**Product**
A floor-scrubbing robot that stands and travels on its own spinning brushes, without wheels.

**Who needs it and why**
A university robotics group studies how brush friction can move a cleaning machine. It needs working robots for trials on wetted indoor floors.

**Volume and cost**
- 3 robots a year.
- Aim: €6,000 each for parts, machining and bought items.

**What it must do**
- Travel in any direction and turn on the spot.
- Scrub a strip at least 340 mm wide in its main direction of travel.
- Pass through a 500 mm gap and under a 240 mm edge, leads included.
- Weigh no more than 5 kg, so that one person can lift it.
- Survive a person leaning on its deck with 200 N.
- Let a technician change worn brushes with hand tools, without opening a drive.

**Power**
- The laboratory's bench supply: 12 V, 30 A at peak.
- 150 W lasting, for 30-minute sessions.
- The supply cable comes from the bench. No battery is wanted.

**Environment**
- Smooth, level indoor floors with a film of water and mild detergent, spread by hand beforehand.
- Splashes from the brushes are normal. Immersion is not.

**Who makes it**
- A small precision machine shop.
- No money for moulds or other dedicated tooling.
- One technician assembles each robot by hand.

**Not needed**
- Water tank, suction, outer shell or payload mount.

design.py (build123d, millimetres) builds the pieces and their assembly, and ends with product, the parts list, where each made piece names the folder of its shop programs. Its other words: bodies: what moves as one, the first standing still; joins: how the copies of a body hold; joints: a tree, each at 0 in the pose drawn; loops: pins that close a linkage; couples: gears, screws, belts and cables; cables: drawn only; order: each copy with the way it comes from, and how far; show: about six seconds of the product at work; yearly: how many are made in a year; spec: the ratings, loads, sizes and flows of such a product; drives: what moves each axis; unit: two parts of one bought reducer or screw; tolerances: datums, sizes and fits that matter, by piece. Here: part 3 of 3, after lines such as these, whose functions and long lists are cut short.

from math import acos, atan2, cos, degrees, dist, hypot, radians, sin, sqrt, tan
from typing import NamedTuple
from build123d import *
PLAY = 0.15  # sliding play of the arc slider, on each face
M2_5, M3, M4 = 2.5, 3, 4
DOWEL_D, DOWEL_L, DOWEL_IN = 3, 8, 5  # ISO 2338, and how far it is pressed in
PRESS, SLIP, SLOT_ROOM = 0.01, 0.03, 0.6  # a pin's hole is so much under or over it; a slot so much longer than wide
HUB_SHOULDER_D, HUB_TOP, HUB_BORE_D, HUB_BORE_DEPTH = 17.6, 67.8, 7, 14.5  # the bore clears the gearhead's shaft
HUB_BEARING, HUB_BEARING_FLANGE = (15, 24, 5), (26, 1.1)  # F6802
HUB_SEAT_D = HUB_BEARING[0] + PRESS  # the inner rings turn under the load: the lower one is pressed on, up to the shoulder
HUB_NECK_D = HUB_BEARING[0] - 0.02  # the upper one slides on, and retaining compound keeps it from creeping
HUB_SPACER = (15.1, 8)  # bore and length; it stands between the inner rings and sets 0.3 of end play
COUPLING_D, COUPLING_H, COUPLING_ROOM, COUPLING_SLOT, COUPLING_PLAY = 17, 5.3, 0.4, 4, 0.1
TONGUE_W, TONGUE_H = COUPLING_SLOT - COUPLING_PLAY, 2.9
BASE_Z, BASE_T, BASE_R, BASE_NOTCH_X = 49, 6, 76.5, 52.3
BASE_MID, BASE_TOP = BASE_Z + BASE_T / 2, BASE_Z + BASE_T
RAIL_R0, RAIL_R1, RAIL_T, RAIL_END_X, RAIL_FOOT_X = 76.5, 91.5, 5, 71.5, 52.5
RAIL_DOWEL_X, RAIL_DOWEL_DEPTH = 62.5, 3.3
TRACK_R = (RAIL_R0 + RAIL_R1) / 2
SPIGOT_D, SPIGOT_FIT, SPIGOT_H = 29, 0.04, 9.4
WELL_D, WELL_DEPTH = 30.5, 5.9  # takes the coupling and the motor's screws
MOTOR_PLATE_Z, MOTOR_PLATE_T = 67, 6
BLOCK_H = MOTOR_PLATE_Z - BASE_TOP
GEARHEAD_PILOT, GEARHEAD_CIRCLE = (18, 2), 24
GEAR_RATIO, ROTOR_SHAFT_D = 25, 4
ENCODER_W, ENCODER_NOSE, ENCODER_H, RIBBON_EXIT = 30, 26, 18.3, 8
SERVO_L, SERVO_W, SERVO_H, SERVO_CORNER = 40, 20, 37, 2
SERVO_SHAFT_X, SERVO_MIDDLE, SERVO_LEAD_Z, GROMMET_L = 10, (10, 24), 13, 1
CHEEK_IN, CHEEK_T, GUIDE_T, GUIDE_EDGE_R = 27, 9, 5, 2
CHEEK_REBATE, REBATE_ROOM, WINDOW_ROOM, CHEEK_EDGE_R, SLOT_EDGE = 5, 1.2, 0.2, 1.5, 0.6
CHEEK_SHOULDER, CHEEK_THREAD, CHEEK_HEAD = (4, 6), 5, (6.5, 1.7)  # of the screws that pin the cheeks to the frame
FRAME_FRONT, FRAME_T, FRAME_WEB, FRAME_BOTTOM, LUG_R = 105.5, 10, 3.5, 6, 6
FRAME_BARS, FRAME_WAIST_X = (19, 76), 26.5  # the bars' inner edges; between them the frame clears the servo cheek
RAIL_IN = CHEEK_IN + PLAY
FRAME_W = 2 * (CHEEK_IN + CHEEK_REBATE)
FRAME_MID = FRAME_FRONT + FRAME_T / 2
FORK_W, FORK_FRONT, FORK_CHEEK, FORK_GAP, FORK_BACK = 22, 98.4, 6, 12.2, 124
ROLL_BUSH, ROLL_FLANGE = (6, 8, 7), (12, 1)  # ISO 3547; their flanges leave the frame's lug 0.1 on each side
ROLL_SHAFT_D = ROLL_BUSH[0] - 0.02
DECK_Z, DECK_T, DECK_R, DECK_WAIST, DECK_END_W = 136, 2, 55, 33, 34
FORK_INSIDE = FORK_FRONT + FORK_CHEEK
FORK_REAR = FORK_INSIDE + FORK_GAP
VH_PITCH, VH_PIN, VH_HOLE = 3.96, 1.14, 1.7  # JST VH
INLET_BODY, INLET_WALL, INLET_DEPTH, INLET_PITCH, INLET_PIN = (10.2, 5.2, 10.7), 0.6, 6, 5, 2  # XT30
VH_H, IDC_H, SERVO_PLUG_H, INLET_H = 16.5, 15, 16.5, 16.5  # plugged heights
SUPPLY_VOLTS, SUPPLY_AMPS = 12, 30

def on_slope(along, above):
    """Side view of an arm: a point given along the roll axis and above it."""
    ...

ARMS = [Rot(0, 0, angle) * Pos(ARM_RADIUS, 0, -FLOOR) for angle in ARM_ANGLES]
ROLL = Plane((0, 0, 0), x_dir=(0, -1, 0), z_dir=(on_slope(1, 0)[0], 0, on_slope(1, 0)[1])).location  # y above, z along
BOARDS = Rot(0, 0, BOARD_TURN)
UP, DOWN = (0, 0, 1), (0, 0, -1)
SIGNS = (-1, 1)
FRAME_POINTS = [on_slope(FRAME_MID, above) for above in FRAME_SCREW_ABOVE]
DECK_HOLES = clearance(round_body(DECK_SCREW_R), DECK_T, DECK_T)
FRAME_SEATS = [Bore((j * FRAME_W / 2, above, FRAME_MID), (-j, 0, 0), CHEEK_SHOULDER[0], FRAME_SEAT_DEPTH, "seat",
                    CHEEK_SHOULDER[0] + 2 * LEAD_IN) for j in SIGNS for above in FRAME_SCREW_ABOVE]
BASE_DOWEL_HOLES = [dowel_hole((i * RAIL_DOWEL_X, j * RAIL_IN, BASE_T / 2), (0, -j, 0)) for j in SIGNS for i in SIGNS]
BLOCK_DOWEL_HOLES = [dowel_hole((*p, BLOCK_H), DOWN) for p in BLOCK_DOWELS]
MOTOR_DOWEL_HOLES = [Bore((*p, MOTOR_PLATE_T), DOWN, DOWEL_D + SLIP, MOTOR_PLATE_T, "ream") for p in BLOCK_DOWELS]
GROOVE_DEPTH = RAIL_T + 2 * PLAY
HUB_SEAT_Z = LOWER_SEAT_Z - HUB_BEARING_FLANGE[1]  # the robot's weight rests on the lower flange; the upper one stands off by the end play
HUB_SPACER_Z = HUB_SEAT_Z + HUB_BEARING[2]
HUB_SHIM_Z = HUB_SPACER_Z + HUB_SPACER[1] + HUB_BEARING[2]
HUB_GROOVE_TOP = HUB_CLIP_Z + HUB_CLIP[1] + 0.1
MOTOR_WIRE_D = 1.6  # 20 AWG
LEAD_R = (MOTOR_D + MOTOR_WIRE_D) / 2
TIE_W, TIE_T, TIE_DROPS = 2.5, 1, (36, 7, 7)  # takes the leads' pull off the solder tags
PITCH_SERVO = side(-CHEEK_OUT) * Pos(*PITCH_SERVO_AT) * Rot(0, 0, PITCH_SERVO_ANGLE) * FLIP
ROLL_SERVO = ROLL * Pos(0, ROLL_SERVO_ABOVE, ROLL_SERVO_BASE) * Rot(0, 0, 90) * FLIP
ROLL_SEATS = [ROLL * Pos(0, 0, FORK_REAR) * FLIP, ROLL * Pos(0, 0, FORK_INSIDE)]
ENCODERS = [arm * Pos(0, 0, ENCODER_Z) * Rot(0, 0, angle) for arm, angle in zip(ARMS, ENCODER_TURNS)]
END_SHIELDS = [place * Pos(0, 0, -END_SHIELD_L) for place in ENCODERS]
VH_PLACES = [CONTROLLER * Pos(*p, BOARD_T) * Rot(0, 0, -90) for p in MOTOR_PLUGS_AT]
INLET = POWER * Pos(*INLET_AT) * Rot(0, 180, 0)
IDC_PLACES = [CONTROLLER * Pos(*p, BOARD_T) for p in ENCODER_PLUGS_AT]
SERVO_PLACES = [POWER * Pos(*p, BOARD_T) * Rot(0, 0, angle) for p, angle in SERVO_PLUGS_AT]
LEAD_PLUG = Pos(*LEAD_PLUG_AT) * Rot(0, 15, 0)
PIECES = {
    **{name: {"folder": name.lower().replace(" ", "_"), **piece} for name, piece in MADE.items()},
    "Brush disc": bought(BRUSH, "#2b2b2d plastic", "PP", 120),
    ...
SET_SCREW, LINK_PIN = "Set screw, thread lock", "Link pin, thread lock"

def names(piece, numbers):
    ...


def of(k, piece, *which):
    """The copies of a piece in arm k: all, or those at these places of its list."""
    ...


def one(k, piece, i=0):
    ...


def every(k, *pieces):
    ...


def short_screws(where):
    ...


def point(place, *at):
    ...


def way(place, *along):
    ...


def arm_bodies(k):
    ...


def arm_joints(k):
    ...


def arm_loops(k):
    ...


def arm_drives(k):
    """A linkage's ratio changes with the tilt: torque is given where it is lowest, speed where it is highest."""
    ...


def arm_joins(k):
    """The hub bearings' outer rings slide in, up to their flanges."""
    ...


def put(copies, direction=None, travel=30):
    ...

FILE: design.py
def arm_order(k):
    arm, n = ARMS[k], k + 1
    out, back, left, right = (way(arm, *v) for v in ((1, 0, 0), (-1, 0, 0), (0, 1, 0), (0, -1, 0)))
    rear, front, above, below = (way(arm * ROLL, *v) for v in (UP, DOWN, (0, 1, 0), (0, -1, 0)))

    def group(name, *steps):
        return {"group": f"{name} {n}", "steps": list(steps)}

    def unit(name, direction=None, travel=60):
        return put(f"@{name} {n}", direction, travel)

    def bearing(i):
        return put([one(k, f"Hub bearing {race} ring", i) for race in ("outer", "inner")], UP, 40)

    def bush(i):  # it is laid into the fork's gap, and drawn into its seat
        return {"put": of(k, "Roll bush", i), "path": [way(arm * ROLL_SEATS[i], 0, 0, ROLL_BUSH[2]), way(arm * ROLL, 0, 40, 0)]}

    def servo(i):
        return [one(k, f"Servo {part}", i) for part in ("case", "heat sink", "output")]

    return [
        group("spindle", put(of(k, "Brush hub")), bearing(1), put(of(k, "Hub spacer"), UP)),
        group("gearmotor", put(every(k, "Gearhead housing", "Gearhead output", "Sun pinion", "Motor can", "Motor rotor", "Motor end shield",
                                     "Encoder housing", "Code wheel")),
              put(of(k, "Coupling ring"), DOWN), put(of(k, "Cross pin"), out),  # a vee block backs the shaft
              put(of(k, "Motor plate"), DOWN), put(of(k, "Motor screw, thread lock"), DOWN),
              {"put": of(k, "Lead tie"), "in_place": "tied"}),
        group("cradle", put(of(k, "Base plate")), put(of(k, "Dowel", 0, 1), right), put(of(k, "Dowel", 2, 3), left),
              put(of(k, "Bearing block"), UP), put(of(k, "Stand screw, thread lock", *range(6)), UP), put(of(k, "Dowel", 4, 5), UP),
              unit("spindle", DOWN), bearing(0), put(of(k, "Hub shim"), UP), put(of(k, "Hub circlip"), UP), unit("gearmotor", UP),
              put(of(k, "Stand wall", 0), out), put(of(k, "Stand screw, thread lock", *range(6, 12)), out),
              put(of(k, "Stand wall", 1), back), put(of(k, "Stand screw, thread lock", *range(12, 18)), back)),
        group("shoulder", put(of(k, "Pivot block")), bush(0), bush(1), put(of(k, "Yoke frame"), above, 40),
              put(of(k, "Roll shaft"), rear, 40), put(of(k, "Roll circlip"), front), put(of(k, SET_SCREW), below),
              put(servo(0), rear), put(of(k, "Servo screw", 0, 1), rear, 40),
              put(of(k, "Servo mount"), left), put(of(k, "Servo screw", 2, 3), rear, 40),
              put(of(k, "Roll horn"), front), put(of(k, "Horn screw, thread lock", 0), front), put(of(k, "Roll link"), front),
              put(of(k, LINK_PIN, 0, 1), front),
              put(of(k, "Body plate", 0), right), put(of(k, "Body screw", 0, 1, 2, 3), right),
              put(of(k, "Body plate", 1), left), put(of(k, "Body screw", 4, 5, 6, 7), left)),
        group("right slider", put(of(k, "Servo cheek")), put(of(k, "Right rail"), left), put(of(k, "Right guide plate"), left),
              put(of(k, "Guide screw", *range(5)), right), put(of(k, "Servo post"), left), put(of(k, "Guide screw", 10, 11, 12, 13), right),
              put(servo(1), left, 50), put(of(k, "Servo screw", 4, 5, 6, 7), left),
              put(of(k, "Pitch horn"), left), put(of(k, "Horn screw, thread lock", 1), left), put(of(k, "Cross rod"), left),
              put(of(k, "Rod screw, thread lock", 0), right)),
        group("left slider", put(of(k, "Plain cheek")), put(of(k, "Left rail"), right), put(of(k, "Left guide plate"), right),
              put(of(k, "Guide screw", *range(5, 10)), left)),
        group("arm", unit("cradle"), unit("right slider", right, 80), put(of(k, "Rail screw, thread lock", 0, 1, 2, 3), right),
              put(of(k, "Pitch link"), left), put(of(k, LINK_PIN, 2), left),
              unit("shoulder", rear), put(of(k, "Cheek screw, thread lock", 0, 1), right), unit("left slider", left),
              put(of(k, "Rail screw, thread lock", 4, 5, 6, 7) + of(k, "Cheek screw, thread lock", 2, 3)
                  + of(k, "Rod screw, thread lock", 1), left),
              put(every(k, "Brush disc", "Brush rim", "Bristle tufts", "Screw sleeve"), DOWN, 60),
              put(of(k, "Brush screw, thread lock"), DOWN, 50)),
    ]


def onto_deck(k):
    """An arm's tabs go into the deck, and it is screwed fast before the next one comes."""
    count = len(DECK_HOLES) // len(ARMS)
    return [{"put": [f"@arm {k + 1}"], "path": [[0, 0, -2 * DECK_T], way(ARMS[k], 70, 0, -70)]},
            put(short_screws("deck")[k * count:(k + 1) * count], UP)]


def switch_parts(i):
    return [f"Switch {part}-{i + 1}" for part in ("body", "bush", "lever")]


ON_CONTROLLER = names("Stack socket", range(2)) + names("Power header", range(3)) + names("Encoder header", range(3))
UNDER_POWER = names("Stack header", range(2)) + ["Inlet header-1"]
ORDER = [
    *(entry for k in range(3) for entry in arm_order(k)),
    {"group": "deck", "steps": [put("Deck-1"), put(names("Deck spacer", range(3)), UP), put(short_screws("under deck"), DOWN)]},
    {"group": "chassis", "steps": [put("@deck"), *(entry for k in range(3) for entry in onto_deck(k)),
                                   put("Keel plate-1", DOWN, 50), put(short_screws("keel"), DOWN, 50)]},
    {"group": "controller", "steps": [
        put("Controller board-1"), put(ON_CONTROLLER, UP),
        put(names("Stack post", range(4)), UP), put(short_screws("under controller"), DOWN)]},
    {"group": "power", "steps": [
        put("Power board-1"), put(names("Servo header", range(6)), UP), put(switch_parts(0), UP), put(switch_parts(1), UP),
        put(UNDER_POWER, DOWN)]},
    put("@chassis"), put("@controller", UP, 60), put(short_screws("controller"), UP), put("@power", UP, 60), put(short_screws("power"), UP),
    put(names("Power plug", range(3)) + names("Ribbon plug", range(3)) + names("Servo plug", range(6)), UP),
    put("Inlet plug-1", DOWN, 15),
    put("Supply plug-1", way(BOARDS, 0, -1, 0), 200),
]
BOARD_JOINS = [
    *([copy, "Controller board-1", "solder"] for copy in ON_CONTROLLER),
    *([copy, "Power board-1", "solder"] for copy in UNDER_POWER + names("Servo header", range(6)) + names("Switch body", range(2))),
    # The inlet and servo plugs latch. The others hold by their contact springs
    *([f"{plug}-{i + 1}", f"{header}-{i + 1}", how] for plug, header, count, how in
      (("Inlet plug", "Inlet header", 1, "snap"), ("Servo plug", "Servo header", 6, "snap"),
       ("Power plug", "Power header", 3, "press"), ("Ribbon plug", "Encoder header", 3, "press")) for i in range(count)),
]


# ---------------------------------------------------------------- wiring
RED, SOOT, PURPLE, GREY = "#b8323c plastic", "#18181a plastic", "#5a3a8c plastic", "#b4b4b2 plastic"
RIBBON = (1.27, 1.25, [RED] + [GREY] * 9)  # pitch, diameter, cores
SERVO_LEAD = (1.3, 1.25, [PURPLE, RED, SOOT])
SUPPLY_LEAD = (INLET_PITCH, 2.4, [RED, SOOT])  # 14 AWG, thin ETFE wall
RIBBON_PIN_ONE, SERVO_PIN_ONE = (0, 1, 0), (-1, 0, 0)  # the way to a plug's first core: the ribbon's red one, the servo's signal


class Station(NamedTuple):
    """A point of a cable, its direction, the way to its first core, and how far its cores are drawn together."""
    body: str
    at: Vector
    along: Vector
    across: Vector
    gather: float = 1


def station(body, place, at, along, across=UP):
    return Station(body, Vector(point(place, *at)), Vector(way(place, *along)).normalized(), Vector(way(place, *across)))


def free(at, along, across=UP, on="frame"):
    return station(on, Location(), at, along, across)


def evenly_twisted(stations):
    """Spreads the twist between a lead's two ends over its length."""
    def reflected(vector, normal):
        return vector - normal * (2 * vector.dot(normal) / normal.dot(normal))

    ways = [stations[0].across]
    for a, b in zip(stations, stations[1:]):
        chord = b.at - a.at
        ways.append(reflected(reflected(ways[-1], chord), b.along - reflected(a.along, chord)))
    twist = ways[-1].get_signed_angle(stations[-1].across, stations[-1].along) / (len(stations) - 1)
    return [s._replace(across=across.rotate(Axis((0, 0, 0), s.along), i * twist)) for i, (s, across) in enumerate(zip(stations, ways))]


def cable(kind, stations):
    """The cores of a flat cable, side by side."""
    pitch, d, cores = kind

    def through(s, offset):
        across = (s.across - s.along * s.across.dot(s.along)).normalized()
        return [s.body, [round(c, 2) for c in s.at + across * offset * s.gather], [round(c, 3) for c in s.along]]

    return [{"d": d, "finish": finish, "through": [through(s, pitch * ((len(cores) - 1) / 2 - i)) for s in stations]}
            for i, finish in enumerate(cores)]


def ribbon(k, plug, *between):
    start = station(f"cradle {k + 1}", ENCODERS[k], (ENCODER_NOSE - 1.5, 0, RIBBON_EXIT), (1, 0, 0), (0, -1, 0))
    return cable(RIBBON, [start, *between, station("frame", IDC_PLACES[plug], (0, 0, IDC_H), DOWN, RIBBON_PIN_ONE)])


def servo_lead(k, servo, plug, *between):
    if servo is ROLL_SERVO:  # out under the deck's end
        body, way_out = "frame", [((-79, 0, DECK_Z - 2.5), (1, 0, 0)), ((-69, 0, DECK_Z - 2), (1, 0, 0.2))]
    else:  # between the posts and up past the yoke's top bar
        body, way_out = f"yoke {k + 1}", [((-42, -22.5, 112), (0.6, 0.1, 0.8)), ((-43, -21, 128), (-0.5, 0.1, 0.85))]
    grommet = station(body, ARMS[k] * servo, (SERVO_L / 2 + GROMMET_L, 0, SERVO_LEAD_Z), (1, 0, 0), (0, 1, 0))
    end = station("frame", SERVO_PLACES[plug], (0, 0, SERVO_PLUG_H), DOWN, SERVO_PIN_ONE)
    return cable(SERVO_LEAD, evenly_twisted([grommet, *(station(body, ARMS[k], *p) for p in way_out), *between, end]))


def motor_wire(k, pole, *between):
    tag, tie = (station(f"cradle {k + 1}", END_SHIELDS[k], (0, pole * LEAD_R, z), DOWN, (1, 0, 0)) for z in (1, -TIE_DROPS[k] - TIE_W))
    plug = station("frame", VH_PLACES[k], (pole * VH_PITCH / 2, 0, VH_H), DOWN, (1, 0, 0))
    return cable((0, MOTOR_WIRE_D, [RED if pole > 0 else SOOT]), [tag, tie, *between, plug])


# Supply: 12 V, 30 A from a bench unit, by the hanging lead to the latched inlet J1 of the power board,
#   through a 15 A time-lag fuse and a reverse-polarity transistor.
#   All nine drives and the logic take 12.2 A at their rated torques, which fuse and inlet bear for good, and 25.8 A at their peaks,
#   which they bear for some seconds. A short draws twice the fuse's rating, and opens it.
# VM, 12 V 25.5 A: through the stop transistor that SW2 opens; 3 x 3.5 A for the brushes by nine stack pins, 6 x 2.5 A for the servos.
# VLOGIC, 12 V 0.3 A: through a 0.5 A fuse and SW1;
#   on the controller board it gives +5V (0.25 A, encoders) and +3V3 (0.1 A, STM32F405 and MPU-6050).
# Brush motors 1 to 3: MOSFET bridges with gate drivers U4 to U6, each behind a 5 A fuse of its own;
#   3 W shunts, by which the controller limits at 3.5 A; plugs J4 to J6, two 20 AWG wires each.
# Encoders 1 to 3: timers 2 to 4 of the controller; plugs J7 to J9, a ten-way ribbon each.
# Roll and pitch servos: their own drivers and potentiometers; pulses from timers 1 and 8, each with a 3.9 V clamp and 2.2 kOhm;
#   straight from VM, each through a 3 A fuse; keyed, latched plugs J4 to J9 of the power board, a three-core 22 AWG lead each.
# Commands: a 3.3 V serial link, plug J3 of the controller board. Its cable and the bench unit's are not part of the robot.
CABLES = [
    *ribbon(0, 0, free((141, -40, 160), (-0.5, -0.7, -0.5), (-0.7, 0.1, 0.6), "cradle 1"),
            free((116, -35, 155), (-0.9, 0.4, 0.25), (0, -0.2, 1), "cradle 1"),
            free((84, -14, 176), (-0.7, 0.45, 0.55), (0.5, 0.3, 0.6), "cradle 1"), free((59, 5, 185), (-0.9, 0.3, -0.1), (0.2, 1, 0))),
    *ribbon(1, 2, free((-62, 54, 164), (0.2, -1, 0), (-0.7, -0.1, 0.7), "cradle 2"),
            free((-28, 27, 175), (1, -0.2, 0.2), (0, 0.2, 1)), free((12, 38, 185), (0.9, 0.45, -0.1), (-0.4, 0.8, 0.4))),
    *ribbon(2, 1, free((-20, -90, 164), (1, 0.1, -0.2), (0.1, -0.5, 0.85), "cradle 3"),
            free((0, -76, 172), (0.4, 0.8, 0.45), (-0.8, 0.1, 0.5), "cradle 3"),
            free((10, -38, 195), (0.4, 0.85, 0.3), (-0.9, 0.4, -0.1)),
            free((36, -4, 196), (0.6, 0.8, -0.15), (-0.7, 0.5, -0.4)), free((43, 24, 182), (-0.25, 0.5, -0.85), (-0.9, 0.2, 0.3))),
    *servo_lead(0, ROLL_SERVO, 5, free((68, -4, 148), (0, -0.3, 1)), free((50, -6, 168), (-0.9, 0.2, 0.4)),
                free((18, 6, 183), (-1, 0.1, 0.1))),
    *servo_lead(0, PITCH_SERVO, 4, free((48, -34, 156), (-0.75, -0.1, 0.65)), free((10, -14, 184), (-0.55, 0.75, 0.15))),
    *servo_lead(1, ROLL_SERVO, 2, free((-33, 55, 142), (0, -0.3, 1)), free((-24, 30, 158), (0.3, -0.9, 0.35)),
                free((-10, 7, 185), (0.5, -0.8, 0.2))),
    *servo_lead(1, PITCH_SERVO, 3, free((-8, 64, 149), (0.2, -0.7, 0.7)), free((-5, 34, 160), (0, -0.9, 0.4)),
                free((-1, 9, 185), (0.2, -1, 0.2))),
    *servo_lead(2, ROLL_SERVO, 0, free((-34, -58, 148), (0.1, 0, 1)), free((-24, -24, 187), (0.5, 0.8, 0.25))),
    *servo_lead(2, PITCH_SERVO, 1, free((-52, -44, 160), (0.3, 0.35, 0.9), on="yoke 3"), free((-22, -14, 193), (0.85, 0.45, 0.1))),
    *motor_wire(0, 1, free((138, 16, 109), (-0.6, 0.8, 0), on="cradle 1"), free((124, 24, 124), (-0.55, 0.15, 0.8), on="cradle 1"),
                free((100, 27, 162), (-0.6, 0, 0.8), on="cradle 1"),
                free((52, 29, 188), (-1, 0, 0.1)), free((-4, 23, 182), (-1, -0.15, 0)), free((-33, -3, 180), (-0.5, -0.8, -0.4))),
    *motor_wire(0, -1, free((107, 0, 109), (-0.1, 1, 0), on="cradle 1"), free((107, 10, 126), (0, 0.15, 1), on="cradle 1"),
                free((92, 19, 166), (-0.5, 0.2, 0.85), on="cradle 1"),
                free((52, 26, 191), (-1, 0, 0.1)), free((-4, 25, 185), (-1, -0.15, 0)), free((-37, 1, 181), (-0.5, -0.8, -0.4))),
    *motor_wire(1, 1, free((-34, 96, 136), (0.1, -1, 0.15), on="cradle 2"), free((-44, 58, 140), (-0.5, -0.8, 0)),
                free((-52, 12, 190), (0, -1, 0.2))),
    *motor_wire(1, -1, free((-96, 86, 130), (-0.2, -1, -0.1), on="cradle 2"), free((-84, 48, 134), (0.6, -0.7, 0.4)),
                free((-59, 15, 178), (0.3, -1, 0.2))),
    *motor_wire(2, 1, free((-82, -80, 133), (-0.2, 1, 0), on="cradle 3"), free((-72, -46, 150), (0.4, 0.6, 0.7)),
                free((-46, -31, 170), (1, 0, 0))),
    *motor_wire(2, -1, free((-34, -116, 131), (0.7, 0.7, 0), on="cradle 3"), free((-12, -82, 140), (0, 1, 0.4)),
                free((-24, -34, 172), (-0.7, 0.7, 0.1))),
    *cable(SUPPLY_LEAD, evenly_twisted([
        station("frame", INLET, (0, 0, INLET_H), UP, (1, 0, 0)),
        *(free(*p)._replace(gather=SUPPLY_LEAD[1] / INLET_PITCH)
          for p in (((13, -45, 118), (0.25, -0.2, -1)), ((22, -51, 86), (0, -0.2, -1)))),
        station("frame", LEAD_PLUG, (0, 0, 0), DOWN, (-1, 0, 0))])),
]


# ---------------------------------------------------------------- fits and show
def fit(at, d, size, **more):
    return {"at": at, "d": d, "size": size, "ra": 0.8, **more}


CLOSE = 0.02  # plus or minus, for the faces that set a nip, an end play or a tongue's play


def face(at, place=0.03):
    return {"at": at, "place": place}


def held(*features):
    return {"general": "ISO 2768-mK", "features": list(features)}


def track(inner, outer, z):
    """The two arcs of a rail or its groove."""
    return [{"at": [0, r, z], "size": [-0.05, 0.05], "position": 0.05} for r in (inner, outer)]

def rail_fits(hand):
    return held(face([0, TRACK_R, hand * RAIL_T]), *track(RAIL_R0, RAIL_R1, hand * RAIL_T / 2),
                fit([RAIL_DOWEL_X, BASE_MID, hand], DOWEL_D + SLIP, "H9", position=0.05))


def cheek_fits(hand):
    """The wall under the shoulder screws' heads is measured from the seat for the frame."""
    seat, outside = ([*on_slope(FRAME_MID, FRAME_BARS[0] - 3), hand * z] for z in (CHEEK_REBATE, CHEEK_T))
    return held(face([0, RAIL_R0 + 1, hand * GROOVE_DEPTH]), face(seat, CLOSE), face(outside, CLOSE),
                *track(RAIL_R0 - PLAY, RAIL_R1 + PLAY, hand * RAIL_T / 2),
                fit([*FRAME_POINTS[0], hand * (CHEEK_T - 1)], CHEEK_SHOULDER[0], "H9", position=0.05))


def hole_fits(holes, size, position):
    return [fit(list(Vector(hole.at) + Vector(hole.along)), hole.d, size, position=position) for hole in holes]


def seat_floor(seat):
    return face(list(Vector(seat.at) + Vector(seat.along) * seat.depth + Vector(0, 0, (seat.d + M3) / 4)), CLOSE)


def flanks(width, z):
    """Both sides of the hub's tongue, or of the coupling's slot."""
    return [face([i * width / 2, HUB_BORE_D / 2 + 2, z], CLOSE) for i in SIGNS]


TOLERANCES = {
    "Right rail": rail_fits(1), "Left rail": rail_fits(-1), "Servo cheek": cheek_fits(1), "Plain cheek": cheek_fits(-1),
    "Base plate": held(*(face([BASE_R - 6, j * RAIL_IN, BASE_T / 2]) for j in SIGNS), *hole_fits(BASE_DOWEL_HOLES, "H6", 0.08),
                       fit([0, 0, BASE_T / 2], SPIGOT_D, "H8")),
    "Yoke frame": held(*(face([j * FRAME_W / 2, FRAME_BARS[0] - 3, FRAME_MID], CLOSE) for j in SIGNS), *map(seat_floor, FRAME_SEATS),
                       face([0, -LUG_R + 1, FRAME_FRONT + FRAME_T]), fit([0, 0, FRAME_MID], ROLL_BUSH[0], "H7"),
                       *hole_fits(FRAME_SEATS, "H9", 0.05)),
    "Pivot block": held(fit([0, 0, FORK_BACK - 2], ROLL_BUSH[1], "H7"), *(face([0, LUG_R, z]) for z in (FORK_INSIDE, FORK_REAR))),
    "Roll shaft": held(fit([0, 0, FORK_REAR], ROLL_SHAFT_D, "js7")),
    "Bearing block": held(fit([0, 0, 0], HUB_BEARING[1], "H7", position=0.03), *hole_fits(BLOCK_DOWEL_HOLES, "H6", 0.03),
                          face([0, HUB_BEARING_FLANGE[0] / 2, BLOCK_H - WELL_DEPTH]), face([0, HUB_BEARING_FLANGE[0] / 2, -SPIGOT_H]),
                          fit([0, 0, -BASE_T / 2], SPIGOT_D - SPIGOT_FIT, "js8")),
    "Motor plate": held(fit([0, 0, MOTOR_PLATE_T / 2], GEARHEAD_PILOT[0], "H7", position=0.03), *hole_fits(MOTOR_DOWEL_HOLES, "H7", 0.03)),
    "Brush hub": held(*(fit([0, d / 2, z - 2], d, "h6") for d, z in ((HUB_SEAT_D, HUB_SPACER_Z), (HUB_NECK_D, HUB_SHIM_Z))),
                      face([0, HUB_SHOULDER_D / 2 - 0.5, HUB_SEAT_Z]), face([0, HUB_NECK_D / 2 - 0.1, HUB_GROOVE_TOP]),
                      *flanks(TONGUE_W, HUB_TOP - 1)),
    "Hub spacer": held(*(face([0, HUB_SHOULDER_D / 2 - 0.5, z], CLOSE) for z in (0, HUB_SPACER[1])),
                       fit([0, 0, HUB_SPACER[1] / 2], HUB_SPACER[0], "JS10")),
    "Coupling ring": held(*flanks(COUPLING_SLOT, HUB_TOP - 1)),
}

TURNING, TRAVEL = (1, 1, 1), (1, 1, -1)  # the brushes' ways; in travel one runs against the others and leaves little yaw torque
LEVEL = (0, 0, 0)


def show(*scrubs):
    """A brush that spins the other way tilts the other way for the same thrust."""
    steps, turned = [], LEVEL
    for ways, roll, pitch, seconds in scrubs:
        turned = [angle + 360 * sign for angle, sign in zip(turned, ways)]
        move = {f"spin {k + 1}": turned[k] for k in range(3)}
        move |= {f"{name} {k + 1}": ways[k] * tilt[k] for name, tilt in (("roll", roll), ("pitch", pitch)) for k in range(3)}
        steps.append({"move": move, "seconds": seconds, "steady": True})
    return steps


product = {
    "name": "Three-brush self-propelled floor cleaning robot",
    "yearly": 3,  # a laboratory's prototypes
    "pieces": PIECES,
    "bodies": {"frame": ["Deck-1"], **{name: copies for k in range(3) for name, copies in arm_bodies(k).items()}},
    "joins": [join for k in range(3) for join in arm_joins(k)] + BOARD_JOINS,
    "joints": [joint for k in range(3) for joint in arm_joints(k)],
    "loops": [loop for k in range(3) for loop in arm_loops(k)],
    "couples": [{"follows": f"rotor {k + 1}", "drive": f"spin {k + 1}", "ratio": GEAR_RATIO,
                 "between": [one(k, "Sun pinion"), one(k, "Gearhead output")], "unit": True} for k in range(3)],
    "drives": [drive for k in range(3) for drive in arm_drives(k)],
    "cables": CABLES,
    "order": ORDER,
    "show": show(
        (TURNING, LEVEL, (8, 8, 8), 1),
        (TURNING, LEVEL, (-8, -8, -8), 1.2),
        (TURNING, LEVEL, LEVEL, 0.8),
        (TRAVEL, LEVEL, LEVEL, 0.8),
        (TRAVEL, (8, -4, -4), (0, 6, -6), 1),
        (TRAVEL, (-8, 4, 4), (0, -6, 6), 1.2),
        (TRAVEL, LEVEL, LEVEL, 0.8),
    ),
    "tolerances": TOLERANCES,
    "spec": {
        "grams": 4300,
        "volts": SUPPLY_VOLTS,
        "watts": 150,
        "loads": [{"on": "Deck-1", "newtons": 200, "way": DOWN},  # a hand that leans on it
                  *({"joint": drive["joint"], "newton_metres": drive["peak"]} for drive in arm_drives(0))],
    },
}
